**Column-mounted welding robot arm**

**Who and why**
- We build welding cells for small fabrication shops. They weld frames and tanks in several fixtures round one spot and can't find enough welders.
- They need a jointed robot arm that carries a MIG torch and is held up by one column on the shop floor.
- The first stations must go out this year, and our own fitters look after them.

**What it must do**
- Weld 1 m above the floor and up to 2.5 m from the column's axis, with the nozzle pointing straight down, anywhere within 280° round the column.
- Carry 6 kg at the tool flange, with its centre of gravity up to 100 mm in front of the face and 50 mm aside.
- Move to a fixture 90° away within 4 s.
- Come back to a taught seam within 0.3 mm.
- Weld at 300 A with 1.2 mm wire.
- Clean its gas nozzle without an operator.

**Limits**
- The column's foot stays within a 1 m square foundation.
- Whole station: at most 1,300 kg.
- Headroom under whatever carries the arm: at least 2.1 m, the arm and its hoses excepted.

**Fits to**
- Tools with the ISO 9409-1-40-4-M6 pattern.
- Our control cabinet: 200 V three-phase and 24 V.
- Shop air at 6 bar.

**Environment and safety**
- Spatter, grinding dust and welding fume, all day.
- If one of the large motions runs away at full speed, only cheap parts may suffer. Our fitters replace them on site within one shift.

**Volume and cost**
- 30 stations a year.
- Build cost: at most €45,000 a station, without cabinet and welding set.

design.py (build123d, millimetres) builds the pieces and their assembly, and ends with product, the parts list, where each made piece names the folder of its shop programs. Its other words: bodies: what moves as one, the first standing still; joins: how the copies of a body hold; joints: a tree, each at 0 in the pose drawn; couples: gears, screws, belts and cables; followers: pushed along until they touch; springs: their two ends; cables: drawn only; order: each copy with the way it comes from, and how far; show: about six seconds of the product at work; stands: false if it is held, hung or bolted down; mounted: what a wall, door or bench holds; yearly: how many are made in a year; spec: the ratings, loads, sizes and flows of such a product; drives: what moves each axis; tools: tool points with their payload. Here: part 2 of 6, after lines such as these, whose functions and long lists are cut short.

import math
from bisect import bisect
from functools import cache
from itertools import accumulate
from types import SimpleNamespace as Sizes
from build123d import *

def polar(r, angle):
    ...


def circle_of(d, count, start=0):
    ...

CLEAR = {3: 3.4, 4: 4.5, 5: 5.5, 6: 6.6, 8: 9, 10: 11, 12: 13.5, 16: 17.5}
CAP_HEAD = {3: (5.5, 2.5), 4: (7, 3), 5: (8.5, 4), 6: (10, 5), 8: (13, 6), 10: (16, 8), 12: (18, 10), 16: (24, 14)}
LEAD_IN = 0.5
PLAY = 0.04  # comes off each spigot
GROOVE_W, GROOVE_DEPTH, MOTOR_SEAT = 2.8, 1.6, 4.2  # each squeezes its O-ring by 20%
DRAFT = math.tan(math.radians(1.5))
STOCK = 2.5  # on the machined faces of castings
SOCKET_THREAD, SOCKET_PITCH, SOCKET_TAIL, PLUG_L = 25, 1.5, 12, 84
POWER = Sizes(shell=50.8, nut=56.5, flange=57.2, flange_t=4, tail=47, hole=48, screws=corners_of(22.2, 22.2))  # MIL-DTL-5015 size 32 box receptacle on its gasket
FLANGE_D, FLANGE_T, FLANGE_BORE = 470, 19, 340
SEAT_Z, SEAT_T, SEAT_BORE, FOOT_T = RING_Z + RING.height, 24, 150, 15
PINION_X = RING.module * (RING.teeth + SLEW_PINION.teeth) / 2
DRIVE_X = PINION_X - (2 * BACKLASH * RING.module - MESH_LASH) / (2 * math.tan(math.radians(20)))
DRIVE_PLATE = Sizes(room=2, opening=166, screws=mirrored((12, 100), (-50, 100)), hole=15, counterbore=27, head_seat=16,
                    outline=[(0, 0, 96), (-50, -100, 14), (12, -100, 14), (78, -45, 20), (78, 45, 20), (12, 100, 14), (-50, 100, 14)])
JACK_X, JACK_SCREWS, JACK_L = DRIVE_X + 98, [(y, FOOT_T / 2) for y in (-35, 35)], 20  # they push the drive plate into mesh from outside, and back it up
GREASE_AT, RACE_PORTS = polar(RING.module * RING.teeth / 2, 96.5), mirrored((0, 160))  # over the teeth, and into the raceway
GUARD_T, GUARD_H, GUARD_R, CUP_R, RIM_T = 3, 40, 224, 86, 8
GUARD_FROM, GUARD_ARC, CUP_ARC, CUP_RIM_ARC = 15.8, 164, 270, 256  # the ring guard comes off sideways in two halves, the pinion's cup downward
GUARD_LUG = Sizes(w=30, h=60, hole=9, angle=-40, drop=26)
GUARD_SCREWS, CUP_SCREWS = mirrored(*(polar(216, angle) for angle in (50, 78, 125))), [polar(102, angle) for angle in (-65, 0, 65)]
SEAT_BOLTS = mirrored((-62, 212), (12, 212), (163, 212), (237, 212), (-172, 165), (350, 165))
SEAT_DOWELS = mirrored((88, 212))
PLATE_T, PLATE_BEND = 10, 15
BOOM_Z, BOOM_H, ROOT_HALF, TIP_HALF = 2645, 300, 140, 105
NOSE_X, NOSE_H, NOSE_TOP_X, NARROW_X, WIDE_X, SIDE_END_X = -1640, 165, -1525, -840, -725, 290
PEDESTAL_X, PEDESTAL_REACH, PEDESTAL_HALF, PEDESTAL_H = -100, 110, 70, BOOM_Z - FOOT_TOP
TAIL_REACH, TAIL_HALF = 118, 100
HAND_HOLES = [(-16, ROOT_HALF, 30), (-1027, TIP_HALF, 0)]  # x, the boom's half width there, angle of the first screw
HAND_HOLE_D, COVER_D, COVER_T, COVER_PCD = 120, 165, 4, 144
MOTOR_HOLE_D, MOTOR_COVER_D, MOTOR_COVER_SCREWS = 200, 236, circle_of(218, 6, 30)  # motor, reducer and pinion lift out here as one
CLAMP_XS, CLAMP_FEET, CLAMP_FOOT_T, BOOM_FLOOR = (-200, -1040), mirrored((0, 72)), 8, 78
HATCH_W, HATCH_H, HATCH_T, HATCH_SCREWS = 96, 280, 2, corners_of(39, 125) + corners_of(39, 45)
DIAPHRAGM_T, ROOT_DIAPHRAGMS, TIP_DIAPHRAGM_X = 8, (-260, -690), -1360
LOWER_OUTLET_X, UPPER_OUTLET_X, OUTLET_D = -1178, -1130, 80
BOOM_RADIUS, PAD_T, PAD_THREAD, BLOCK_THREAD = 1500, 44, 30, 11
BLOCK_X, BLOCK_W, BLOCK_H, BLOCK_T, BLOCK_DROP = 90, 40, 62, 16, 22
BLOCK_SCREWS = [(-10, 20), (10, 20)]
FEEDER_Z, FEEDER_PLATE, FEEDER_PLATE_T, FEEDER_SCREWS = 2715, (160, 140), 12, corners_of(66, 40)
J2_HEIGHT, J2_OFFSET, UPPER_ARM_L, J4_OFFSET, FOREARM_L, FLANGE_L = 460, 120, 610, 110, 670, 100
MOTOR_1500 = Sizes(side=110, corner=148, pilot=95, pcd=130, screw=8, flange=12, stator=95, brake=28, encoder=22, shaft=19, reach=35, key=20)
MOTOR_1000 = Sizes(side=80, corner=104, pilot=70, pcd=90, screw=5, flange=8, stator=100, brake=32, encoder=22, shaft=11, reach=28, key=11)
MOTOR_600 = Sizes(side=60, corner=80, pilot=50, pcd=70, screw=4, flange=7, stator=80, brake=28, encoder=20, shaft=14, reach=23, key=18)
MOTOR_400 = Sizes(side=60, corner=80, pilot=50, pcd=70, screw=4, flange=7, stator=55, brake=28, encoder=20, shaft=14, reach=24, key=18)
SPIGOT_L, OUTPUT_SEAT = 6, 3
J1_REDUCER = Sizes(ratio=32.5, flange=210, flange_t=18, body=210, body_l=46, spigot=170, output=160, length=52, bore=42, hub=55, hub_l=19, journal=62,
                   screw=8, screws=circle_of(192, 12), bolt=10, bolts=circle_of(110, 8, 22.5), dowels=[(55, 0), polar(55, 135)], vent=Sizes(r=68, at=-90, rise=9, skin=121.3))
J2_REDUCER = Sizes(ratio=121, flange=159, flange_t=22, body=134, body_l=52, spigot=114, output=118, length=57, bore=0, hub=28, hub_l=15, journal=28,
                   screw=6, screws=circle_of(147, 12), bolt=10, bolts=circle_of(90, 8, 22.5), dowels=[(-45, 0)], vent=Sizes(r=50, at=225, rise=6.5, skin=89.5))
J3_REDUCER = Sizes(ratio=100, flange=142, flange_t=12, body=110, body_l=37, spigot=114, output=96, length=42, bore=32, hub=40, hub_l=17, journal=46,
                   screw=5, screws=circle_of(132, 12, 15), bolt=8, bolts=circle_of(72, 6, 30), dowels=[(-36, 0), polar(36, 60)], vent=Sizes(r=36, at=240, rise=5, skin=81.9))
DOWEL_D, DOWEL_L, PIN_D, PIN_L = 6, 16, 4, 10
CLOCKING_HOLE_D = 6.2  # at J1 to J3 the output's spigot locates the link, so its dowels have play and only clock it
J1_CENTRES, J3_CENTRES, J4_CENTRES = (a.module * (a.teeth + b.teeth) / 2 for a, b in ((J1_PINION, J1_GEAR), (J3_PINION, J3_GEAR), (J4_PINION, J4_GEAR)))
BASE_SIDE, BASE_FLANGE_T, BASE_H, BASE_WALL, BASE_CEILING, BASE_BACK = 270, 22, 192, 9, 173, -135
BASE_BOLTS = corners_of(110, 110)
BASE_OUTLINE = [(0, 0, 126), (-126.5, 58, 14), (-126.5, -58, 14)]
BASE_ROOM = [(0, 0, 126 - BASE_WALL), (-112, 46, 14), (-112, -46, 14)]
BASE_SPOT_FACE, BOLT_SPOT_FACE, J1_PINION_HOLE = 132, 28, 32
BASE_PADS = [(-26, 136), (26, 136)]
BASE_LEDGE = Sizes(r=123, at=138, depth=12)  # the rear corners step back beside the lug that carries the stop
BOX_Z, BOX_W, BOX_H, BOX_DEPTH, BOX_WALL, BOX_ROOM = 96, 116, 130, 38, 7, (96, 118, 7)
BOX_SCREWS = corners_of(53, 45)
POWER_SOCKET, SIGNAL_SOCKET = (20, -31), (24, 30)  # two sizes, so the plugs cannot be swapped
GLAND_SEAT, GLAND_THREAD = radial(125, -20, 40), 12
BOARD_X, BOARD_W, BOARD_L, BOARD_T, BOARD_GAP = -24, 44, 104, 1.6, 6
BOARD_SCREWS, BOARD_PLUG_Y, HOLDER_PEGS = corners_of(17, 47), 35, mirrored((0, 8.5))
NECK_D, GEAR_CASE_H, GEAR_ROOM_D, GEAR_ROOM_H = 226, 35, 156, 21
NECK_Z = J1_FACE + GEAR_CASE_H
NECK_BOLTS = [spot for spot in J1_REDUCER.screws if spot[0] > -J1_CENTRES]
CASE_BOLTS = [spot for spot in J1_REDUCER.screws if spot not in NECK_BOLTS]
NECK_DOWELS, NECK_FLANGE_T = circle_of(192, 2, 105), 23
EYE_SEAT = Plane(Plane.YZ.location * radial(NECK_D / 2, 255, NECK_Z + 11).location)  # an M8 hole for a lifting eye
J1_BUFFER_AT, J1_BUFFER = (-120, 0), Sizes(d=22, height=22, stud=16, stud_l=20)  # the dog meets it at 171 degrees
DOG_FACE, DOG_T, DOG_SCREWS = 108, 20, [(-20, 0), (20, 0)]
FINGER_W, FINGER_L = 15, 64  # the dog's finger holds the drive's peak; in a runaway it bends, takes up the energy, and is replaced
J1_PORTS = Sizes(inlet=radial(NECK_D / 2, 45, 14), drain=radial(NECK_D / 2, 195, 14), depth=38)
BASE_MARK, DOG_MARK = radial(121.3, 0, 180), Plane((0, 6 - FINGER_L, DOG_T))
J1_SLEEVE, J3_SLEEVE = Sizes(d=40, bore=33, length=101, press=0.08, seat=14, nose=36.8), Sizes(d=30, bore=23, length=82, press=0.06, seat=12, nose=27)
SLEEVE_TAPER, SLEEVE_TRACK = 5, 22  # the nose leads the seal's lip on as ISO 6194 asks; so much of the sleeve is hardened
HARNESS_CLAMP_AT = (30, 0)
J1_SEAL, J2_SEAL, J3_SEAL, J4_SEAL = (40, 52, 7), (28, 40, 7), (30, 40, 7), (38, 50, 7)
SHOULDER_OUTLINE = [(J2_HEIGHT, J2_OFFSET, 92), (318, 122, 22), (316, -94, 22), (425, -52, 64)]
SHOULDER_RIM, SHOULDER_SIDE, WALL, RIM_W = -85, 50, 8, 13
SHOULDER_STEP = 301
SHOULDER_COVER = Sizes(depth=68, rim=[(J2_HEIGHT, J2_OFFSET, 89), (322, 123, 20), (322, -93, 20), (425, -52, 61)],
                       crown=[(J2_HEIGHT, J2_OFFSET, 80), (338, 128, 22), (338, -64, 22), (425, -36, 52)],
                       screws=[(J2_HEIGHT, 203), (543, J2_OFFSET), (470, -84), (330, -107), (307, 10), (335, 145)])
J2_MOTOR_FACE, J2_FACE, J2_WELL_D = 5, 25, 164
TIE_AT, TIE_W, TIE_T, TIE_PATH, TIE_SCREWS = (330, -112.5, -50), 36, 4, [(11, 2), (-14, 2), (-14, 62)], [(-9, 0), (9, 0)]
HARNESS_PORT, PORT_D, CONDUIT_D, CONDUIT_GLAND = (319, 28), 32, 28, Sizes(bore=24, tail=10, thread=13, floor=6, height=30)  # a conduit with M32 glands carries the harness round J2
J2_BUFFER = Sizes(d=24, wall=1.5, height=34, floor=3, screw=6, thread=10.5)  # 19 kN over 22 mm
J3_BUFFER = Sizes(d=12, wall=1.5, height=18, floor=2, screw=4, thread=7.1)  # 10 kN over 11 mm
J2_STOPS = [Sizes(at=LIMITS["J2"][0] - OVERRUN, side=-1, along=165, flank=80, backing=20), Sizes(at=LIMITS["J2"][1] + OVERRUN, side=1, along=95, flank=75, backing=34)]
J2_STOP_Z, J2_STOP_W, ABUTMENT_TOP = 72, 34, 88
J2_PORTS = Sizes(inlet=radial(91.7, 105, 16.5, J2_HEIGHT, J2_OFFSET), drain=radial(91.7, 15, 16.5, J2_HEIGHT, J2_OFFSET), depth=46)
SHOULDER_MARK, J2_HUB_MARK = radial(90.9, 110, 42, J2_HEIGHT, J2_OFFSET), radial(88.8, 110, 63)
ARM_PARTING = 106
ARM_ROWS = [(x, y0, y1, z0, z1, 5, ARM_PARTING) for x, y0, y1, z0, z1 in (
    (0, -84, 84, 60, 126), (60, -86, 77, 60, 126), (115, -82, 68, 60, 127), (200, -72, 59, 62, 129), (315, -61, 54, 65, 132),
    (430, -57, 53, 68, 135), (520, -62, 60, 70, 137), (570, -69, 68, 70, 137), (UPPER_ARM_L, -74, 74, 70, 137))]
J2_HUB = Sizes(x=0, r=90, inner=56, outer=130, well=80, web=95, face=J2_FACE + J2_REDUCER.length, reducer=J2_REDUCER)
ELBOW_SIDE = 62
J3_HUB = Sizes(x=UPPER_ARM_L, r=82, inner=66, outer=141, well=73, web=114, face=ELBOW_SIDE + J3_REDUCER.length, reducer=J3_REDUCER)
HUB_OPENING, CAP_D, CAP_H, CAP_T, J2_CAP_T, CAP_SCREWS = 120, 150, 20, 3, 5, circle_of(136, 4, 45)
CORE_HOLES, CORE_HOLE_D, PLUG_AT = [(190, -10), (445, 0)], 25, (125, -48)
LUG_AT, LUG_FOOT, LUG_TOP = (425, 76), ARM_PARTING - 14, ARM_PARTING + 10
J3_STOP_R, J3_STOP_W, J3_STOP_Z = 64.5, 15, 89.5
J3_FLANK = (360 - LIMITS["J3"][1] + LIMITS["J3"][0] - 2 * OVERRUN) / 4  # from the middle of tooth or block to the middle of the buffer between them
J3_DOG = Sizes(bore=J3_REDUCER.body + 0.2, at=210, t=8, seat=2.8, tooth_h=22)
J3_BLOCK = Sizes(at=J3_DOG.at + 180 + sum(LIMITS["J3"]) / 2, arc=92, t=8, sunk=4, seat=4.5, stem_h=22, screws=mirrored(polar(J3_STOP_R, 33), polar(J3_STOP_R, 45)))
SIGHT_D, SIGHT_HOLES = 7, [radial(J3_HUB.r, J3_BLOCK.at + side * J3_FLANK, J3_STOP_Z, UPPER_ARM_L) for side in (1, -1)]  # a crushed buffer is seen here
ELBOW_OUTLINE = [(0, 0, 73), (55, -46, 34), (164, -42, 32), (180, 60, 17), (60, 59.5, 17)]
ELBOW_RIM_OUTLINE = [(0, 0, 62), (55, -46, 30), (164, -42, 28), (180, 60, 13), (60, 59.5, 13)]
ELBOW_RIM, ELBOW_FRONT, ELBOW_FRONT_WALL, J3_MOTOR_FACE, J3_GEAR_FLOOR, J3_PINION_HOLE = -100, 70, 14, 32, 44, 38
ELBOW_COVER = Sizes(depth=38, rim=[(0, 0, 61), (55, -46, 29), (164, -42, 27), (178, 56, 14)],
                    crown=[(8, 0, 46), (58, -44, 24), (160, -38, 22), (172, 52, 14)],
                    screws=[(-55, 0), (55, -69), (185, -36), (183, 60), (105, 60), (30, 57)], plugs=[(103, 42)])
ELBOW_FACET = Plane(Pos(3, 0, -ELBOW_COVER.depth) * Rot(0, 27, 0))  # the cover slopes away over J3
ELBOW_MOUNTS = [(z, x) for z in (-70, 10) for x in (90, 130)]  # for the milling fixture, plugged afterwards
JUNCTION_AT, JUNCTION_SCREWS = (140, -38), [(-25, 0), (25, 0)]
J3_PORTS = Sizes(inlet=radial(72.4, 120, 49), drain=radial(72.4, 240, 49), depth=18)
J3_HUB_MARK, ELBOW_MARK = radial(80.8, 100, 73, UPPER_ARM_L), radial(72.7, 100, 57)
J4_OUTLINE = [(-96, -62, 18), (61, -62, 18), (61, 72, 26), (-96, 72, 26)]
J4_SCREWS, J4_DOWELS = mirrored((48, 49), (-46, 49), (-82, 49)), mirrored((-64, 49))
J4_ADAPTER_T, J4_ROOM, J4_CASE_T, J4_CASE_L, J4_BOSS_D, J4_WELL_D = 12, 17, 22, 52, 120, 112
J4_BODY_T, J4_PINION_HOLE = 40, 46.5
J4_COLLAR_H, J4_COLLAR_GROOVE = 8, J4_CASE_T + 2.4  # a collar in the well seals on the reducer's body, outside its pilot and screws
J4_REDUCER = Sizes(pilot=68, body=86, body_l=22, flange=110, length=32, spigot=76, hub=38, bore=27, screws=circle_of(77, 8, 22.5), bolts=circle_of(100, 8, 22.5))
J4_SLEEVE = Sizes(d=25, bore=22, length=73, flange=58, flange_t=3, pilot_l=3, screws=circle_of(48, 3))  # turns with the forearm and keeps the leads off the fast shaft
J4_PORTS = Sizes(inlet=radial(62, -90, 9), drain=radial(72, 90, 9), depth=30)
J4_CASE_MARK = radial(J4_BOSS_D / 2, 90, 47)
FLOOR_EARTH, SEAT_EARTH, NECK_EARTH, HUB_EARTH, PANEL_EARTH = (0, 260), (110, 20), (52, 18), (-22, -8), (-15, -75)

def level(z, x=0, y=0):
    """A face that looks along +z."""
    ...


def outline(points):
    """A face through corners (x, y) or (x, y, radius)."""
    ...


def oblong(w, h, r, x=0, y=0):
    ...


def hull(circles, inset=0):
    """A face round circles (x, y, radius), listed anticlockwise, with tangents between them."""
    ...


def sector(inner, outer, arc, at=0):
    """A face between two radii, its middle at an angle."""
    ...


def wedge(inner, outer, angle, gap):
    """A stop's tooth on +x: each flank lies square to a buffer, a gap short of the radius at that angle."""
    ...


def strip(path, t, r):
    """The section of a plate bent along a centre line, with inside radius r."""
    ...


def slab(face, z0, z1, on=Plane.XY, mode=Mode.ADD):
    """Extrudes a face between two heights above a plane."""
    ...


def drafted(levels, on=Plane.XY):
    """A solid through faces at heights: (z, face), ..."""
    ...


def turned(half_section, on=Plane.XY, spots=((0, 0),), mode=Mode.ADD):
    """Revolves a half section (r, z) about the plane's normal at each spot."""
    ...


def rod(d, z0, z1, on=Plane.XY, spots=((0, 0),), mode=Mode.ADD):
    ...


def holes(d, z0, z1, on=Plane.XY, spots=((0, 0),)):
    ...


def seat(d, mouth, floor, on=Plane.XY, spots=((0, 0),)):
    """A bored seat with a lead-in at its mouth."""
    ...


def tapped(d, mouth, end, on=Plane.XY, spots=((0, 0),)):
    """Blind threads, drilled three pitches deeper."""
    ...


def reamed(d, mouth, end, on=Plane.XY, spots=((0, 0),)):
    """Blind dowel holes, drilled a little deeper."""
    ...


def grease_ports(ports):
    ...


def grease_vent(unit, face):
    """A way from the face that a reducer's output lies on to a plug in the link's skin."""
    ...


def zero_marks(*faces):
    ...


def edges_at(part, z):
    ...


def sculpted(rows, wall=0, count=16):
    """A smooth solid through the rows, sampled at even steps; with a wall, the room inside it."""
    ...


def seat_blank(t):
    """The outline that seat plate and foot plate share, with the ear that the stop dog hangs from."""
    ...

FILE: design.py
def make_cup_rim():
    with BuildPart() as rim:
        slab(sector(CUP_R, CUP_R + 10, CUP_RIM_ARC), 0, RIM_T)
        rod(22, 0, RIM_T, spots=CUP_SCREWS)
        holes(CLEAR[6], 0, RIM_T, spots=CUP_SCREWS)
    return rim.part


def rolled_shell(r, t, height, arc):
    with BuildPart() as shell:
        with BuildSketch(Plane.XZ):
            with Locations((r, 0)):
                Rectangle(t, height, align=Align.MIN)
        revolve(revolution_arc=arc)
    return shell.part


def make_ring_guard():
    return rolled_shell(GUARD_R, GUARD_T, GUARD_H, GUARD_ARC)


def make_pinion_guard():
    return rolled_shell(CUP_R, GUARD_T, GUARD_H, CUP_ARC)


def make_guard_bottom():
    with BuildPart() as bottom:
        rod(2 * (CUP_R + GUARD_T), 0, GUARD_T)
        holes(FLANGE_D + 6, 0, GUARD_T, spots=[(-PINION_X, 0)])
    return bottom.part


def make_guard_lug():
    w, h = GUARD_LUG.w, GUARD_LUG.h
    with BuildPart() as lug:
        slab(outline([(0, 0), (w, 0, 3), (w, h, 3), (0, h)]), 0, GUARD_T)
        holes(GUARD_LUG.hole, 0, GUARD_T, spots=[(w / 2, 0.6 * h)])
    return lug.part


# ---------------------------------------------------------------- boom

def side_path(side):
    tip, root = side * (TIP_HALF - PLATE_T / 2), side * (ROOT_HALF - PLATE_T / 2)
    return [(NOSE_X, tip), (NARROW_X, tip), (WIDE_X, root), (SIDE_END_X, root)]


def boom_side(side):
    with BuildPart() as plate:
        slab(strip(side_path(side), PLATE_T, PLATE_BEND), -PEDESTAL_H, BOOM_H)
        slab(outline([(NOSE_X, 0), (PEDESTAL_X, 0), (PEDESTAL_X, -PEDESTAL_H), (SIDE_END_X, -PEDESTAL_H), (SIDE_END_X, BOOM_H),
                      (NOSE_TOP_X, BOOM_H, PLATE_BEND + PLATE_T), (NOSE_X, NOSE_H, PLATE_BEND + PLATE_T)]), -BOOM_H, BOOM_H, Plane.XZ, Mode.INTERSECT)
    return plate.part


def make_boom_far_side():
    return boom_side(1)


def make_boom_near_side():
    with BuildPart() as plate:
        add(boom_side(-1))
        for x, half, angle in HAND_HOLES:
            face = Plane.XZ.shift_origin((x, 0, BOOM_H / 2))
            holes(HAND_HOLE_D, 0, half, face)
            holes(6, 0, half, face, circle_of(COVER_PCD, 3, angle))
    return plate.part


def boom_plan(front, rear):
    """What lies between the side plates, from x = front to the corners at the rear."""
    tip, root = TIP_HALF - PLATE_T, ROOT_HALF - PLATE_T
    half = [(front, tip), (NARROW_X + 1, tip), (WIDE_X + 1, root, PLATE_BEND), *rear]
    return outline([(x, -y, *r) for x, y, *r in half] + half[::-1])


NOSE_SLOPE = math.atan2(BOOM_H - NOSE_H, NOSE_TOP_X - NOSE_X)
TOP_PATH = [(SIDE_END_X + TAIL_REACH, BOOM_H - PLATE_T / 2), (NOSE_TOP_X + PLATE_T / 2 * math.tan(NOSE_SLOPE / 2), BOOM_H - PLATE_T / 2),
            (NOSE_X + PLATE_T / 2, NOSE_H - PLATE_T / 2 * math.tan(math.pi / 4 - NOSE_SLOPE / 2)), (NOSE_X + PLATE_T / 2, 0)]


def make_boom_top():
    with BuildPart() as plate:  # y is up
        slab(strip(TOP_PATH, PLATE_T, PLATE_BEND), -ROOT_HALF, ROOT_HALF)
        tail = [(SIDE_END_X, ROOT_HALF - PLATE_T), (SIDE_END_X, ROOT_HALF), (SIDE_END_X + TAIL_REACH, TAIL_HALF + 3, PLATE_BEND + PLATE_T)]
        slab(boom_plan(NOSE_X, tail), -BOOM_H, 0, Plane.XZ, Mode.INTERSECT)
        holes(OUTLET_D, NOSE_H, BOOM_H, Plane.ZX, [(0, UPPER_OUTLET_X)])
        holes(MOTOR_HOLE_D, NOSE_H, BOOM_H, Plane.ZX, [(0, PINION_X)])
        holes(6, NOSE_H, BOOM_H, Plane.ZX, [(y, PINION_X + x) for x, y in MOTOR_COVER_SCREWS])
        holes(8, NOSE_X, NOSE_X + PLATE_T, Plane.YZ, [(FEEDER_Z - BOOM_Z + v, u) for u, v in FEEDER_SCREWS])
    return plate.part


def make_boom_bottom():
    with BuildPart() as plate:
        slab(boom_plan(NOSE_X + PLATE_T, [(PEDESTAL_X + PLATE_T, ROOT_HALF - PLATE_T)]), 0, PLATE_T)
        holes(OUTLET_D, 0, PLATE_T, spots=[(LOWER_OUTLET_X, 0)])
        holes(6, 0, PLATE_T, spots=[(x + u, v) for x in CLAMP_XS for u, v in CLAMP_FEET])
    return plate.part


def end_path(reach, half):
    """The centre line of a wall that closes the box with two slanted flanks; its inner corners lie on x = 0."""
    root = ROOT_HALF - PLATE_T / 2
    start = 0
    for _ in range(3):
        start = PLATE_T / 2 * math.sin(math.atan2(root - half, reach - PLATE_T / 2 - start))
    return [(start, -root), (reach - PLATE_T / 2, -half), (reach - PLATE_T / 2, half), (start, root)]


PEDESTAL_PATH, TAIL_PATH = end_path(PEDESTAL_REACH, PEDESTAL_HALF), end_path(TAIL_REACH, TAIL_HALF)
FLANK_WAY = (Vector(TAIL_PATH[1]) - Vector(TAIL_PATH[0])).normalized()
FLANK = Plane(Vector(*TAIL_PATH[0], BOOM_H / 2 - PLATE_T) + FLANK_WAY * (HATCH_W / 2 + 3), FLANK_WAY, FLANK_WAY.cross(Vector(0, 0, 1))).offset(PLATE_T / 2)


def make_pedestal_end():
    with BuildPart() as wall:
        slab(strip(PEDESTAL_PATH, PLATE_T, PLATE_BEND), 0, PEDESTAL_H)
    return wall.part


def make_tail_floor():
    half = [(0, ROOT_HALF - 20), (PEDESTAL_REACH - 14, PEDESTAL_HALF - 12, 20)]
    rim = [(TAIL_REACH, TAIL_HALF + 3, PLATE_BEND + PLATE_T), (0, ROOT_HALF)]
    with BuildPart() as plate:
        slab(outline(rim + half + [(x, -y, *r) for x, y, *r in (rim + half)[::-1]]), 0, PLATE_T)
    return plate.part


def make_tail_wall():
    with BuildPart() as wall:
        slab(strip(TAIL_PATH, PLATE_T, PLATE_BEND), 0, BOOM_H - 2 * PLATE_T)
        slab(oblong(44, 200, 15, -8), -PLATE_T, 0, FLANK, Mode.SUBTRACT)  # reaches the slew motor's plugs
        holes(5, -PLATE_T, 0, FLANK, HATCH_SCREWS)
    return wall.part


HATCH_KNOB = (-20, 40)


def make_tail_hatch():
    with BuildPart() as hatch:
        slab(oblong(HATCH_W, HATCH_H - 6, 5), 0, HATCH_T)
        holes(CLEAR[5], 0, HATCH_T, spots=HATCH_SCREWS + [HATCH_KNOB])
    return hatch.part


def diaphragm(half):
    w, h, clip = half - PLATE_T, BOOM_H / 2 - PLATE_T, 15
    with BuildPart() as plate:
        slab(outline([(-w + clip, -h), (w - clip, -h), (w, -h + clip), (w, h - clip), (w - clip, h), (-w + clip, h), (-w, h - clip), (-w, -h + clip)]), 0, DIAPHRAGM_T)
        slab(oblong(2 * w - 80, 2 * h - 90, 40), 0, DIAPHRAGM_T, mode=Mode.SUBTRACT)
    return plate.part


def make_root_diaphragm():
    return diaphragm(ROOT_HALF)


def make_tip_diaphragm():
    return diaphragm(TIP_HALF)


JACK_SEAT = Plane.YZ.offset(JACK_X)


def make_foot_plate():
    with BuildPart() as plate:
        seat_blank(FOOT_T)
        slab(hull([(-10, 0, 105), (PINION_X, 0, 96)]), 0, FOOT_T, mode=Mode.SUBTRACT)
        slab(hull(DRIVE_PLATE.outline, -DRIVE_PLATE.room), 0, FOOT_T, level(0, DRIVE_X), Mode.SUBTRACT)
        holes(22, 0, FOOT_T, spots=[*GUARD_SCREWS, GREASE_AT, *RACE_PORTS])  # room for the heads and the grease gun
        holes(CLEAR[16], 0, FOOT_T, spots=SEAT_BOLTS)
        holes(12 + PLAY, 0, FOOT_T, spots=SEAT_DOWELS)
        turned([(0, 0), (4, 0), (4, JACK_L - 0.3), (CLEAR[8] / 2, JACK_L), (CLEAR[8] / 2, 60), (0, 60)], JACK_SEAT, JACK_SCREWS, Mode.SUBTRACT)
    return plate.part


PAD_SCREWS = [(x + u, v) for x in (-BLOCK_X, BLOCK_X) for u, v in BLOCK_SCREWS]


def make_robot_pad():
    with BuildPart() as pad:
        slab(oblong(BASE_SIDE, BASE_SIDE, 0), 0, PAD_T)
        tapped(16, 0, PAD_THREAD, spots=BASE_BOLTS)
        tapped(8, BASE_SIDE / 2, BASE_SIDE / 2 - BLOCK_THREAD, Plane.XZ, PAD_SCREWS)
    return pad.part


def make_stop_block():
    with BuildPart() as block:
        slab(oblong(BLOCK_W, BLOCK_H, 0, 0, BLOCK_H / 2 - BLOCK_DROP), 0, BLOCK_T)
        holes(CLEAR[8], 0, BLOCK_T, spots=BLOCK_SCREWS)
        holes(14, BLOCK_T - 9, BLOCK_T, spots=BLOCK_SCREWS)
    return block.part


def make_round_cover():
    with BuildPart() as cover:
        rod(COVER_D, 0, COVER_T)
        holes(CLEAR[6], 0, COVER_T, spots=circle_of(COVER_PCD, 3))
    return cover.part


def make_motor_cover():
    with BuildPart() as cover:
        rod(MOTOR_COVER_D, 0, COVER_T)
        holes(CLEAR[6], 0, COVER_T, spots=MOTOR_COVER_SCREWS)
    return cover.part


def make_feeder_plate():
    with BuildPart() as plate:  # insulates the feeder and stands it off the nose's welds
        slab(oblong(*FEEDER_PLATE, 8), 0, FEEDER_PLATE_T)
        holes(CLEAR[8], 0, FEEDER_PLATE_T, spots=FEEDER_SCREWS)
    return plate.part


# ---------------------------------------------------------------- base and J1

BASE_WINDOW = oblong(BOX_ROOM[0] - 4, BOX_ROOM[1], 10)
BASE_PANEL = Plane((BASE_BACK, 0, BOX_Z), (0, -1, 0), (-1, 0, 0))
J1_OUTPUT = Plane(Pos(0, 0, BASE_H - OUTPUT_SEAT) * Rot(180, 0, 0))


@cache
def base_skin():
    top = BASE_H + STOCK
    with BuildPart() as skin:
        add(drafted([(-STOCK, hull(BASE_OUTLINE, 0.3)), (0, hull(BASE_OUTLINE)), (top, hull(BASE_OUTLINE, DRAFT * top))]))
        fillet(edges_at(skin, top), 8)
        foot = BASE_H - BASE_LEDGE.depth
        step = outline([(BASE_LEDGE.r, foot, 3), (BASE_SIDE, foot), (BASE_SIDE, top), (BASE_LEDGE.r - 2 * DRAFT * (top - foot), top)])
        for side in (1, -1):
            slab(step, -BASE_SIDE, BASE_SIDE, Plane(Rot(0, 0, side * BASE_LEDGE.at) * Plane.XZ.location), Mode.SUBTRACT)
        add(drafted([(z, oblong(BASE_SIDE + 2 * more, BASE_SIDE + 2 * more, 4 + more)) for z, more in ((-STOCK, 3), (0, 3.3), (BASE_FLANGE_T + 2, STOCK))]))
    return skin.part


@cache
def base_pads():
    """Two flat pads for the rating plates."""
    with BuildPart() as pads:
        for x, z in BASE_PADS:
            face = Plane(Rot(0, 0, math.degrees(math.asin(x / BASE_OUTLINE[0][2]))) * Plane.XZ.location)
            add(drafted([(118, oblong(46, 42, 6, 0, z)), (125, oblong(42, 38, 4, 0, z))], face))
    return pads.part


@cache
def base_room():
    top = BASE_CEILING - STOCK
    with BuildPart() as room:
        add(drafted([(-STOCK, hull(BASE_ROOM)), (top, hull(BASE_ROOM, DRAFT * top))]))
        fillet(edges_at(room, top), 8)
        turned([(0, top - 13), (20, top - 13, 3), (22, top), (0, top)], spots=[J1_BUFFER_AT], mode=Mode.SUBTRACT)  # a boss under the stop
        slab(BASE_WINDOW, -30, 10, BASE_PANEL)
    return room.part


def make_base():
    floor = BASE_H - OUTPUT_SEAT
    with BuildPart() as base:
        add(base_skin())
        add(base_pads())
        add(base_room(), mode=Mode.SUBTRACT)
        slab(oblong(BASE_SIDE, BASE_SIDE, 10), 0, BASE_H, mode=Mode.INTERSECT)
        holes(CLEAR[16], 0, BASE_FLANGE_T, spots=BASE_BOLTS)
        holes(BOLT_SPOT_FACE, BASE_FLANGE_T, BASE_FLANGE_T + 5, spots=BASE_BOLTS)
        seat(J1_REDUCER.output, BASE_H, floor)
        holes(J1_SEAL[1] + 2 * GROOVE_W, floor - GROOVE_DEPTH, floor)
        seat(J1_SEAL[1], floor - GROOVE_DEPTH, floor - J1_SEAL[2])
        holes(J1_SLEEVE.d + 5, BASE_CEILING, floor)
        holes(BASE_SPOT_FACE, BASE_CEILING - STOCK, BASE_CEILING)
        holes(CLEAR[J1_REDUCER.bolt], BASE_CEILING, floor, spots=J1_REDUCER.bolts)
        holes(CLOCKING_HOLE_D, 0, floor - BASE_CEILING, J1_OUTPUT, J1_REDUCER.dowels)
        grease_vent(J1_REDUCER, J1_OUTPUT)
        holes(4, -24, 0, BASE_PANEL, BOX_SCREWS)
        tapped(J1_BUFFER.stud, BASE_H, BASE_H - J1_BUFFER.stud_l - 2, spots=[J1_BUFFER_AT])
        holes(GLAND_THREAD, -2 * BASE_WALL, 1, GLAND_SEAT)
        zero_marks(BASE_MARK)
    return base.part


BOARD_POSTS = [(BOARD_X + x, y) for x, y in BOARD_SCREWS]


def make_connector_box():
    with BuildPart() as box:
        slab(oblong(BOX_W, BOX_H, 6), 0, BOX_DEPTH)
        slab(oblong(*BOX_ROOM), 0, BOX_DEPTH - BOX_WALL, mode=Mode.SUBTRACT)
        holes(SOCKET_THREAD, 0, BOX_DEPTH, spots=[SIGNAL_SOCKET])
        holes(POWER.hole, 0, BOX_DEPTH, spots=[POWER_SOCKET])
        holes(4, 0, BOX_DEPTH, level(0, *POWER_SOCKET), POWER.screws)
        holes(CLEAR[4], 0, BOX_DEPTH, spots=BOX_SCREWS)
        holes(3, 0, BOX_DEPTH, spots=BOARD_POSTS)
    return box.part


def make_battery_board():
    with BuildPart() as board:
        slab(oblong(BOARD_W, BOARD_L, 0), 0, BOARD_T)
        holes(3.2, 0, BOARD_T, spots=BOARD_SCREWS + HOLDER_PEGS)
    return board.part


J1_CASE_SECTION = [(J1_SLEEVE.d / 2, GEAR_ROOM_H), (GEAR_ROOM_D / 2, GEAR_ROOM_H), (GEAR_ROOM_D / 2, SPIGOT_L + 1), (J1_REDUCER.spigot / 2, SPIGOT_L + 1),
                   (J1_REDUCER.spigot / 2, 1), (J1_REDUCER.spigot / 2 + LEAD_IN, 0), (NECK_D / 2 - 3, 0), (NECK_D / 2, 3), (NECK_D / 2, GEAR_CASE_H - 1),
                   (NECK_D / 2 - 1, GEAR_CASE_H), (J1_SLEEVE.d / 2 + LEAD_IN, GEAR_CASE_H), (J1_SLEEVE.d / 2, GEAR_CASE_H - LEAD_IN)]


DOG_SEAT = Plane((DOG_FACE, 0, GEAR_CASE_H / 2), (0, 1, 0), (1, 0, 0))


def motor_screws(motor):
    return circle_of(motor.pcd, 4, 45)


def make_j1_gear_case():
    motor = level(0, -J1_CENTRES)
    with BuildPart() as case:
        turned(J1_CASE_SECTION)
        seat(MOTOR_1000.pilot, GEAR_CASE_H, GEAR_CASE_H - MOTOR_SEAT, motor)
        holes(J1_PINION_HOLE, GEAR_ROOM_H, GEAR_CASE_H, motor)
        tapped(MOTOR_1000.screw, GEAR_CASE_H, GEAR_CASE_H - 9.5, motor, motor_screws(MOTOR_1000))  # blind: the grease lies on this wall
        tapped(5, GEAR_CASE_H, GEAR_CASE_H - 9.5, spots=[HARNESS_CLAMP_AT])
        tapped(6, GEAR_CASE_H, GEAR_CASE_H - 8.8, spots=[NECK_EARTH])
        holes(CLEAR[8], 0, GEAR_CASE_H, spots=NECK_BOLTS)
        tapped(8, 0, 20, spots=CASE_BOLTS)
        reamed(DOWEL_D, GEAR_CASE_H, GEAR_CASE_H - DOWEL_L / 2, spots=NECK_DOWELS)
        slab(oblong(80, GEAR_CASE_H, 0), 0, DOG_T, DOG_SEAT, Mode.SUBTRACT)
        tapped(12, 0, -23, DOG_SEAT, DOG_SCREWS)
        grease_ports(J1_PORTS)
    return case.part


def make_j1_stop_dog():
    half = [(FINGER_W / 2, -FINGER_L, 3), (FINGER_W / 2, -28, 10), (16, -15, 6), (33, -15, 3), (33, 15, 3)]
    with BuildPart() as dog:
        slab(outline(half + [(-x, y, r) for x, y, r in half[::-1]]), 0, DOG_T)
        holes(CLEAR[12], 0, DOG_T, spots=DOG_SCREWS)
        zero_marks(DOG_MARK)
    return dog.part


def sleeve_skin(sleeve):
    """From the pressed tail to the nose. The seal's track is thinner than the tail, so the seat cannot score it."""
    tail, track = (sleeve.d + sleeve.press) / 2, (sleeve.d - PLAY) / 2
    return [(tail - 0.4, 0), (tail, 1), (tail, sleeve.seat), (track, sleeve.seat + 2), (track, sleeve.length - SLEEVE_TAPER), (sleeve.nose / 2, sleeve.length)]


def sleeve_section(sleeve, grind=0):
    """Both mouths flare, so that no edge bears on the harness."""
    bore, length = sleeve.bore / 2, sleeve.length
    return [(bore, 3), (bore + 0.6, 0), *((r + grind, z) for r, z in sleeve_skin(sleeve)), (bore + 0.6, length), (bore, length - 3)]


def cable_sleeve(sleeve):
    with BuildPart() as tube:
        turned(sleeve_section(sleeve))
    return tube.part


# ---------------------------------------------------------------- shoulder

J2_CENTRE = level(0, J2_HEIGHT, J2_OFFSET)
TIE_SEAT = Plane(TIE_AT, (0, 0, -1), (0, -1, 0))
TIE_PAD = oblong(TIE_W + 8, 36, 6.5)
SHOULDER_OPENING = [(max(x, SHOULDER_STEP + 20), y, r) for x, y, r in SHOULDER_OUTLINE]
NECK_OPENING = [(-89, 28.5, 14), (-89, -29, 14), (0, -34, 40), (40, 12.5, 30)]
J2_STOP_PLANS = [J2_CENTRE.location * Rot(0, 0, stop.at) * Pos(stop.along, stop.side * (stop.flank + J2_BUFFER.height)) * Rot(0, 0, 90 + 90 * stop.side) for stop in J2_STOPS]  # y looks at the arm
J2_BUFFER_SEATS = [Plane(at * Pos(0, 0, J2_STOP_Z) * Rot(-90, 0, 0)) for at in J2_STOP_PLANS]
J2_SEAT_CUTS = [at * oblong(J2_STOP_W + 20, 26, 10.5, 0, 13) for at in J2_STOP_PLANS]
J2_SEAT_FOOT, PORT_SPOT_FACE = J2_STOP_Z - J2_BUFFER.d / 2 - 4, 46


def abutments():
    """One solid block on the shoulder's side and the neck flange backs both buffers and carries the conduit's gland."""
    plans = [[(*HARNESS_PORT, 23), (300, 56, 14), (300, -4, 14)]]
    for at, stop in zip(J2_STOP_PLANS, J2_STOPS):
        half, front, rear = J2_STOP_W / 2 - 4, STOCK - 3, 4 - stop.backing
        plans.append([(*tuple((at * Pos(x, y)).position)[:2], 4) for x, y in ((-half, rear), (half, rear), (half, front), (-half, front))])
    low, high = SHOULDER_SIDE - 5, ABUTMENT_TOP + STOCK
    return [drafted([(low, hull(plan)), (high, hull(plan, DRAFT * (high - low)))]) for plan in plans]

@cache
def shoulder_skin():
    rim, side = SHOULDER_RIM - STOCK, SHOULDER_SIDE
    with BuildPart() as skin:
        add(drafted([(z, hull(SHOULDER_OUTLINE, DRAFT * abs(z))) for z in (rim, 0, side)]))
        fillet(edges_at(skin, side), 4)
        turned([(0, NECK_Z - 6), (NECK_D / 2, NECK_Z - 6), (NECK_D / 2, NECK_Z + NECK_FLANGE_T, 4), (0, NECK_Z + NECK_FLANGE_T + 13)], Plane.YZ)
        add(abutments())
        ridge = [(NECK_Z - 2, -120), (NECK_Z - 5, 0), (NECK_Z - 2, 120), (0, 120), (0, -120)]
        slab(outline(ridge), -NECK_D, NECK_D, Plane.XZ, Mode.SUBTRACT)
        well = J2_WELL_D / 2 - STOCK
        turned([(0, J2_FACE + STOCK), (well - 1, J2_FACE + STOCK, 3), (well, side), (0, side)], J2_CENTRE, mode=Mode.SUBTRACT)
    return skin.part


@cache
def shoulder_room():
    low, high = SHOULDER_RIM + RIM_W, SHOULDER_SIDE - WALL
    with BuildPart() as room:
        add(drafted([(z, hull(SHOULDER_OUTLINE, WALL + DRAFT * abs(z))) for z in (low, 0, high)]))
        fillet(edges_at(room, high), 4)
        fillet(edges_at(room, low), 3)
        turned([(0, J2_MOTOR_FACE - STOCK), (88, J2_MOTOR_FACE - STOCK, 5), (90, SHOULDER_SIDE), (0, SHOULDER_SIDE)], J2_CENTRE, mode=Mode.SUBTRACT)
        slab(hull(SHOULDER_OPENING, RIM_W + 2), SHOULDER_RIM - STOCK, low)
        slab(hull(NECK_OPENING), NECK_Z - 6, NECK_Z + NECK_FLANGE_T + 28, Plane.YZ)
    return room.part


def make_shoulder():
    with BuildPart() as shoulder:
        add(shoulder_skin())
        add(shoulder_room(), mode=Mode.SUBTRACT)
        split(bisect_by=Plane.YZ.offset(NECK_Z))
        slab(oblong(400, 600, 0, SHOULDER_STEP + 200), -NECK_D, SHOULDER_RIM, mode=Mode.SUBTRACT)
        holes(J2_WELL_D, J2_FACE, SHOULDER_SIDE, J2_CENTRE)
        seat(J2_REDUCER.spigot, J2_FACE, J2_FACE - SPIGOT_L - 1, J2_CENTRE)
        seat(J2_SEAL[1], J2_FACE - SPIGOT_L - 1, J2_FACE - SPIGOT_L - 1 - J2_SEAL[2], J2_CENTRE)
        holes(J2_SEAL[0] + 4, 0, J2_FACE, J2_CENTRE)
        holes(MOTOR_1500.corner + 2, 0, J2_MOTOR_FACE, J2_CENTRE)
        seat(MOTOR_1500.pilot, J2_MOTOR_FACE, J2_MOTOR_FACE + 3.5, J2_CENTRE)
        holes(MOTOR_1500.screw, 0, J2_FACE, J2_CENTRE, motor_screws(MOTOR_1500))
        tapped(J2_REDUCER.screw, J2_FACE, J2_FACE - 14.5, J2_CENTRE, J2_REDUCER.screws)
        holes(PORT_SPOT_FACE, ABUTMENT_TOP, NECK_D, spots=[HARNESS_PORT])
        holes(PORT_D, ABUTMENT_TOP - CONDUIT_GLAND.thread, ABUTMENT_TOP, spots=[HARNESS_PORT])
        holes(PORT_D - SOCKET_PITCH, SHOULDER_SIDE - 2 * WALL, ABUTMENT_TOP, spots=[HARNESS_PORT])
        tapped(4, SHOULDER_RIM, SHOULDER_RIM + 8, spots=SHOULDER_COVER.screws)
        tapped(8, NECK_Z, NECK_Z + 18.5, Plane.YZ, NECK_BOLTS)
        reamed(DOWEL_D + PLAY, NECK_Z, NECK_Z + DOWEL_L / 2 + 1, Plane.YZ, NECK_DOWELS)
        slab(TIE_PAD, 0, 5, TIE_SEAT, Mode.SUBTRACT)
        holes(5, -9, 0, TIE_SEAT, TIE_SCREWS)
        for cut, face in zip(J2_SEAT_CUTS, J2_BUFFER_SEATS):
            slab(cut, J2_SEAT_FOOT, NECK_D, mode=Mode.SUBTRACT)
            tapped(J2_BUFFER.screw, 0, -J2_BUFFER.thread, face)
        tapped(8, 1, -13, EYE_SEAT)
        grease_ports(J2_PORTS)
        zero_marks(SHOULDER_MARK)
    return shoulder.part


def make_tie_bracket():
    with BuildPart() as bracket:
        slab(strip(TIE_PATH, TIE_T, TIE_T), -TIE_W / 2, TIE_W / 2)
        holes(CLEAR[5], 0, TIE_T, Plane.ZX, TIE_SCREWS)
        holes(14, -20, 0, Plane.YZ, [(46, 0)])
    return bracket.part


COVER_WALL, COVER_SEAT, COVER_PLUG_D = 3, 4, 6


def dished_cover(cover, screw, way, edge, facet=None):
    """A sintered shell that rises from its rim along way * z, with a scallop for each screw."""
    depth, head = way * cover.depth, CAP_HEAD[screw][0] / 2 + 1
    rim = hull(cover.rim).outer_wire()
    outward = [(Vector(spot), (rim.closest_points(Vector(spot))[0] - Vector(spot)).normalized()) for spot in cover.screws]
    scallops = lambda r: [hull([(at.X, at.Y, r), ((at + out * 12).X, (at + out * 12).Y, r + 2)]) for at, out in outward]
    with BuildPart() as room:
        add(drafted([(0, hull(cover.rim, COVER_WALL)), (depth - way * COVER_WALL, hull(cover.crown, COVER_WALL - 0.5))]))
        fillet(edges_at(room, depth - way * COVER_WALL), edge - COVER_WALL)
        if facet:
            split(bisect_by=facet.offset(COVER_WALL))
        for face in scallops(head + 2):
            slab(face, 0, depth, mode=Mode.SUBTRACT)
    with BuildPart() as shell:
        add(drafted([(0, hull(cover.rim)), (depth, hull(cover.crown))]))
        fillet(edges_at(shell, depth), edge)
        if facet:
            split(bisect_by=facet)
        add(room.part, mode=Mode.SUBTRACT)
        for face in scallops(head):
            slab(face, way * COVER_SEAT, depth, mode=Mode.SUBTRACT)
        holes(CLEAR[screw], 0, depth, spots=cover.screws)
        if hasattr(cover, "plugs"):
            holes(COVER_PLUG_D, depth - way * COVER_WALL, depth, spots=cover.plugs)
    return shell.part


def make_shoulder_cover():
    return dished_cover(SHOULDER_COVER, 4, -1, 12)


# ---------------------------------------------------------------- upper arm

LUG_FACE = oblong(64, 40, 7, LUG_AT[0], LUG_AT[1] + 8)
J3_BLOCK_SEAT = Plane((UPPER_ARM_L, 0, J3_HUB.face - OUTPUT_SEAT + J3_BLOCK.sunk), polar(1, J3_BLOCK.at), (0, 0, -1))
J3_TOOTH = wedge(J3_STOP_R - J3_STOP_W, J3_STOP_R + J3_STOP_W, J3_FLANK, J3_BUFFER.height / 2)
J3_BUFFER_SEATS = [Plane(Rot(0, 0, side * J3_FLANK) * Pos(J3_STOP_R, -side * J3_BUFFER.height / 2, J3_BLOCK_SEAT.origin.Z - J3_STOP_Z) * Rot(-90 * side, 0, 0)) for side in (1, -1)]
J3_POCKET, J3_FOOT = (SlotArc(Edge.make_three_point_arc(*(polar(J3_STOP_R, k * J3_BLOCK.arc / 2) for k in (-1, 0, 1))), w).face() for w in (J3_STOP_W, J3_STOP_W - 0.1))


def strikers():
    """A solid pad on each flank, which meets a J2 buffer squarely."""
    pads = []
    for stop in J2_STOPS:
        half, middle = J2_STOP_W / 2 - 1, stop.side * (stop.flank + DRAFT * (ARM_PARTING - J2_STOP_Z) - 18)
        plan = [(stop.along + x, middle + y, 5) for x, y in ((-half, -13), (half, -13), (half, 13), (-half, 13))]
        low = J2_HUB.inner + 1
        pads.append(drafted([(low, hull(plan, DRAFT * (ARM_PARTING - low))), (ARM_PARTING, hull(plan)), (ARM_PARTING + 8, hull(plan, 4))]))
    return pads


@cache
def upper_arm_skin():
    with BuildPart() as skin:
        add(sculpted(ARM_ROWS))
        for hub in (J2_HUB, J3_HUB):
            low, high, floor = hub.inner - STOCK, hub.outer + STOCK, hub.face - OUTPUT_SEAT - STOCK
            turned([(0, low), (hub.r - 1.5, low, 4), (hub.r, ARM_PARTING), (hub.r - 1, high, 7), (0, high)], level(0, hub.x).rotated((0, 0, 0 if hub.x else 180)))
            turned([(0, low), (hub.well - 1.5, low), (hub.well - 3, floor, 3), (0, floor)], level(0, hub.x), mode=Mode.SUBTRACT)
        turned([(0, J2_HUB.inner - STOCK), (19, J2_HUB.inner - STOCK), (21, 80), (0, 80)], spots=[PLUG_AT])
        lug = [(LUG_AT[0] + x, LUG_AT[1] + y, 6) for x, y in ((-14, -30), (14, -30), (14, 8), (-14, 8))]
        add(drafted([(LUG_FOOT, hull(lug, 0.5)), (ARM_PARTING, hull(lug)), (LUG_TOP + STOCK, hull(lug, 0.5))]))
        add(strikers())
        rib = [(490, 18, 7), (530, 18, 7)]
        add(drafted([(J3_HUB.inner - STOCK, hull(rib, 3)), (75, hull(rib))]))
    return skin.part


@cache
def upper_arm_room():
    with BuildPart() as room:
        add(sculpted(ARM_ROWS, WALL))
        add(strikers(), mode=Mode.SUBTRACT)
        for hub in (J2_HUB, J3_HUB):
            centre, floor, roof = level(0, hub.x), hub.web + STOCK, hub.outer - 10
            turned([(0, 0), (hub.well + 9, 0), (hub.well + 6, floor - 1, 12), (0, floor - 1)], centre, mode=Mode.SUBTRACT)
            turned([(0, floor - 1), (hub.r - 12, floor - 1, 4), (hub.r - 12, roof, 4), (HUB_OPENING / 2, roof), (HUB_OPENING / 2, hub.outer + STOCK), (0, hub.outer + STOCK)], centre)
    return room.part


def make_upper_arm():
    with BuildPart() as arm:
        add(upper_arm_skin())
        add(upper_arm_room(), mode=Mode.SUBTRACT)
        for hub in (J2_HUB, J3_HUB):
            centre, reducer = level(0, hub.x), hub.reducer
            slab(oblong(320, 200, 0, hub.x), 0, hub.inner, mode=Mode.SUBTRACT)
            slab(oblong(200, 200, 0, hub.x), hub.outer, hub.outer + 10, mode=Mode.SUBTRACT)
            holes(2 * hub.well, 0, hub.face - OUTPUT_SEAT, centre)
            seat(reducer.output, hub.face - OUTPUT_SEAT, hub.face, centre)
            holes(reducer.output - 6, hub.web, hub.outer, centre)
            holes(CLEAR[reducer.bolt], hub.face, hub.web, centre, reducer.bolts)
            holes(CLOCKING_HOLE_D, hub.face, hub.web, centre, reducer.dowels)
            grease_vent(reducer, centre.offset(hub.face))
            tapped(4, hub.outer, hub.outer - 6.2, centre, CAP_SCREWS)
        holes(J3_SEAL[1] + 2 * GROOVE_W, J3_HUB.face, J3_HUB.face + GROOVE_DEPTH, level(0, UPPER_ARM_L))
        seat(J3_SEAL[1], J3_HUB.face + GROOVE_DEPTH, J3_HUB.face + J3_SEAL[2], level(0, UPPER_ARM_L))
        holes(J3_SLEEVE.d + 4, J3_HUB.face, J3_HUB.web, level(0, UPPER_ARM_L))
        holes(6, J2_HUB.face, J2_HUB.web, spots=[HUB_EARTH])
        holes(CORE_HOLE_D, 0, 90, spots=CORE_HOLES + [PLUG_AT])
        holes(8, ARM_PARTING, J3_HUB.outer, spots=CORE_HOLES)  # for the milling fixture
        slab(LUG_FACE, LUG_TOP, LUG_TOP + 5, mode=Mode.SUBTRACT)
        holes(8, 80, LUG_TOP, spots=[LUG_AT])
        slab(J3_POCKET, 0, J3_BLOCK.sunk, J3_BLOCK_SEAT, Mode.SUBTRACT)
        holes(6, -16, 0, J3_BLOCK_SEAT, J3_BLOCK.screws)
        for face in SIGHT_HOLES:
            holes(SIGHT_D, -12, 1, face)
        zero_marks(J2_HUB_MARK, J3_HUB_MARK)
    return arm.part


def make_j3_stop_block():
    with BuildPart() as block:  # the pocket's end takes the blow, the screws its moment
        slab(J3_TOOTH, J3_BLOCK.t, J3_BLOCK.stem_h)
        slab(J3_FOOT, 0, J3_BLOCK.stem_h, mode=Mode.INTERSECT)
        slab(J3_FOOT, 0, J3_BLOCK.t)
        holes(CLEAR[6], 0, J3_BLOCK.t, spots=J3_BLOCK.screws)
        holes(11, J3_BLOCK.seat, J3_BLOCK.t, spots=J3_BLOCK.screws)
        for face in J3_BUFFER_SEATS:
            tapped(J3_BUFFER.screw, 0, -J3_BUFFER.thread, face)
    return block.part


J3_DOG_SECTION = [(J3_DOG.bore / 2, LEAD_IN), (J3_DOG.bore / 2 + LEAD_IN, 0), (J3_STOP_R + J3_STOP_W / 2, 0), (J3_STOP_R + J3_STOP_W / 2, J3_DOG.tooth_h), (J3_DOG.bore / 2, J3_DOG.tooth_h)]
J3_DOG_TOOTH = Rot(0, 0, J3_DOG.at) * J3_TOOTH


def make_j3_stop_dog():
    with BuildPart() as dog:  # its bore sits on the reducer's body
        turned(J3_DOG_SECTION)
        slab((oblong(200, 200, 0) - J3_DOG_TOOTH).face(), J3_DOG.t, J3_DOG.tooth_h, mode=Mode.SUBTRACT)
        holes(CLEAR[J3_REDUCER.screw], 0, J3_DOG.t, spots=J3_REDUCER.screws)
        holes(9.5, J3_DOG.seat, J3_DOG.t, spots=J3_REDUCER.screws)
    return dog.part


def crush_cup(cup):
    with BuildPart() as buffer:
        rod(cup.d, 0, cup.height)
        holes(cup.d - 2 * cup.wall, cup.floor, cup.height)
        holes(CLEAR[cup.screw], 0, cup.floor)
    return buffer.part


def make_j2_buffer():
    return crush_cup(J2_BUFFER)


def make_j3_buffer():
    return crush_cup(J3_BUFFER)


J2_CAP_SECTION = [((PORT_D - SOCKET_PITCH) / 2, CAP_H - 7), (HUB_OPENING / 2 - 10, CAP_H - 7), (HUB_OPENING / 2 - 2, 0), (CAP_D / 2, 0), (CAP_D / 2, J2_CAP_T - 1), (CAP_D / 2 - 1, J2_CAP_T),
                  (HUB_OPENING / 2 + 1, J2_CAP_T), (HUB_OPENING / 2 - 8, CAP_H), ((PORT_D - SOCKET_PITCH) / 2, CAP_H)]


def make_j2_cap():
    with BuildPart() as cap:  # takes the pull of harness and conduit
        turned(J2_CAP_SECTION)
        holes(PORT_D, 0, CAP_H)
        holes(CLEAR[4], 0, J2_CAP_T, spots=CAP_SCREWS)
    return cap.part


def make_j3_cap():
    r, dome = CAP_D / 2, HUB_OPENING / 2
    with BuildPart() as cap:
        turned([(0, CAP_H - CAP_T), (dome - 9, CAP_H - CAP_T, 9), (dome - 1, 0), (r, 0), (r, CAP_T, 1), (dome + 1, CAP_T), (dome - 7, CAP_H, 12), (0, CAP_H)])
        holes(CLEAR[4], 0, CAP_T, spots=CAP_SCREWS)
    return cap.part


# ---------------------------------------------------------------- elbow and J4

J4_CENTRE = Plane.ZX.shift_origin((J4_OFFSET, 0, 0))
ELBOW_OPENING = ELBOW_RIM_OUTLINE[:3] + [(165, 42, 25)]
J4_PAD_X = J4_OFFSET - 64
J4_WINDOW = oblong(116, 66, 9, -30)
J3_MOTOR_PAD = hull([(0, 0, 18), *((J3_CENTRES + x, y, 10.5) for x, y in ((-22, -22), (22, -22), (22, 22), (-22, 22)))])


@cache
def elbow_skin():
    top = ELBOW_SIDE + STOCK
    with BuildPart() as skin:
        add(drafted([(ELBOW_RIM - STOCK, hull(ELBOW_RIM_OUTLINE)), (ELBOW_SIDE, hull(ELBOW_OUTLINE)), (top, hull(ELBOW_OUTLINE, 0.3))]))
    return skin.part


@cache
def elbow_room():
    low, high = ELBOW_RIM + RIM_W, ELBOW_SIDE - WALL
    front = (170, ELBOW_FRONT - ELBOW_FRONT_WALL - 14, 21)
    with BuildPart() as room:
        add(drafted([(low, hull(ELBOW_RIM_OUTLINE[:3] + [front], WALL - 1)), (high, hull(ELBOW_OUTLINE[:3] + [front], WALL))]))
        fillet(edges_at(room, high), 4)
        fillet(edges_at(room, low), 3)
        boss = [(0, 0, 70), (64, -20, 20), (64, 20, 20)]
        add(drafted([(J3_MOTOR_FACE - STOCK, hull(boss, 1)), (ELBOW_SIDE, hull(boss))]), mode=Mode.SUBTRACT)
        slab(hull(ELBOW_OPENING, RIM_W), ELBOW_RIM - STOCK, low)
        split(bisect_by=Plane.XZ.offset(ELBOW_FRONT_WALL - ELBOW_FRONT + 1))
        slab(J4_WINDOW, ELBOW_FRONT - 20, ELBOW_FRONT + 10, J4_CENTRE)
    return room.part


def make_elbow_casing():
    motor = level(0, J3_CENTRES)
    with BuildPart() as elbow:
        add(elbow_skin())
        add(elbow_room(), mode=Mode.SUBTRACT)
        slab(oblong(600, 600, 0), ELBOW_RIM, ELBOW_SIDE, mode=Mode.INTERSECT)
        slab(oblong(200, 20, 0, J4_PAD_X + 100, ELBOW_FRONT + 10), ELBOW_RIM, ELBOW_SIDE, mode=Mode.SUBTRACT)
        seat(J3_REDUCER.spigot, ELBOW_SIDE, J3_GEAR_FLOOR)
        seat(J3_SLEEVE.d, J3_GEAR_FLOOR, J3_MOTOR_FACE)
        tapped(J3_REDUCER.screw, ELBOW_SIDE, ELBOW_SIDE - 16.5, spots=J3_REDUCER.screws)
        slab(J3_MOTOR_PAD, 0, J3_MOTOR_FACE, mode=Mode.SUBTRACT)
        seat(MOTOR_600.pilot, J3_MOTOR_FACE, J3_MOTOR_FACE + MOTOR_SEAT, motor)
        holes(J3_PINION_HOLE, J3_MOTOR_FACE, ELBOW_SIDE - SPIGOT_L, motor)
        tapped(MOTOR_600.screw, J3_MOTOR_FACE, J3_MOTOR_FACE + 8.1, motor, motor_screws(MOTOR_600))
        tapped(4, ELBOW_RIM, ELBOW_RIM + 8, spots=ELBOW_COVER.screws)
        holes(CLEAR[4], ELBOW_SIDE - WALL, ELBOW_SIDE, level(0, *JUNCTION_AT), JUNCTION_SCREWS)
        holes(8, -90, 0, Plane.ZX, ELBOW_MOUNTS)
        tapped(6, ELBOW_FRONT, ELBOW_FRONT - 13, J4_CENTRE, J4_SCREWS)
        reamed(DOWEL_D + PLAY, ELBOW_FRONT, ELBOW_FRONT - 9, J4_CENTRE, J4_DOWELS)
        grease_ports(J3_PORTS)
        zero_marks(ELBOW_MARK)
    return elbow.part


def make_elbow_cover():
    return dished_cover(ELBOW_COVER, 4, -1, 8, ELBOW_FACET)


J4_MOTOR_CENTRE = level(0, -J4_CENTRES)
J4_COLLAR_BORE = J4_REDUCER.body + 0.2
J4_ROOM_OUTLINE, J4_LAND = [(0, 0, 44), (-J4_CENTRES, 0, 27)], 2
J4_GEAR_ROOM = hull(J4_ROOM_OUTLINE)
J4_GROOVE = Face(hull(J4_ROOM_OUTLINE, -J4_LAND - GROOVE_W).outer_wire(), [hull(J4_ROOM_OUTLINE, -J4_LAND).outer_wire()])


def make_j4_adapter():
    with BuildPart() as plate:
        slab(outline(J4_OUTLINE), 0, J4_ADAPTER_T)
        seat(J4_SEAL[1], 0, J4_SEAL[2])
        holes(J4_SEAL[0] + 6, 0, J4_ADAPTER_T)
        seat(MOTOR_400.pilot, 0, MOTOR_SEAT, J4_MOTOR_CENTRE)
        holes(J4_PINION_HOLE, 0, J4_ADAPTER_T, J4_MOTOR_CENTRE)
        tapped(MOTOR_400.screw, 0, 8.1, J4_MOTOR_CENTRE, motor_screws(MOTOR_400))
        holes(CLEAR[6], 0, J4_ADAPTER_T, spots=J4_SCREWS)
        holes(DOWEL_D + PLAY, 0, J4_ADAPTER_T, spots=J4_DOWELS)
    return plate.part


def make_j4_gear_case():
    with BuildPart() as case:
        slab(outline(J4_OUTLINE), 0, J4_BODY_T)
        rod(J4_BOSS_D, J4_BODY_T, J4_CASE_L)
        holes(11, J4_CASE_T, J4_BODY_T, spots=J4_SCREWS)
        holes(J4_WELL_D, J4_CASE_T + J4_COLLAR_H, J4_CASE_L)
        seat(J4_COLLAR_BORE, J4_CASE_T + J4_COLLAR_H, J4_CASE_T)
        holes(J4_REDUCER.body + 2 * GROOVE_DEPTH, J4_COLLAR_GROOVE, J4_COLLAR_GROOVE + GROOVE_W)
        slab(J4_GEAR_ROOM, 0, J4_ROOM, mode=Mode.SUBTRACT)
        slab(J4_GROOVE, 0, GROOVE_DEPTH, mode=Mode.SUBTRACT)
        seat(J4_REDUCER.pilot, J4_CASE_T, J4_ROOM)
        holes(CLEAR[4], J4_ROOM, J4_CASE_T, spots=J4_REDUCER.screws)
        holes(CLEAR[6], 0, J4_CASE_T, spots=J4_SCREWS)
        reamed(DOWEL_D, 0, 8, spots=J4_DOWELS)
        grease_ports(J4_PORTS)
        zero_marks(J4_CASE_MARK)
    return case.part


def j4_sleeve_section():
    tube = J4_SLEEVE
    r, bore, pilot = tube.d / 2, tube.bore / 2, J4_REDUCER.hub / 2
    return [(bore, 0), (bore + 2, -tube.flange_t), (tube.flange / 2, -tube.flange_t), (tube.flange / 2, 0), (pilot, 0), (pilot, tube.pilot_l - LEAD_IN), (pilot - LEAD_IN, tube.pilot_l),
            (r, tube.pilot_l), (r, tube.length - 1), (r - 0.4, tube.length), (bore + 0.6, tube.length), (bore, tube.length - 3)]
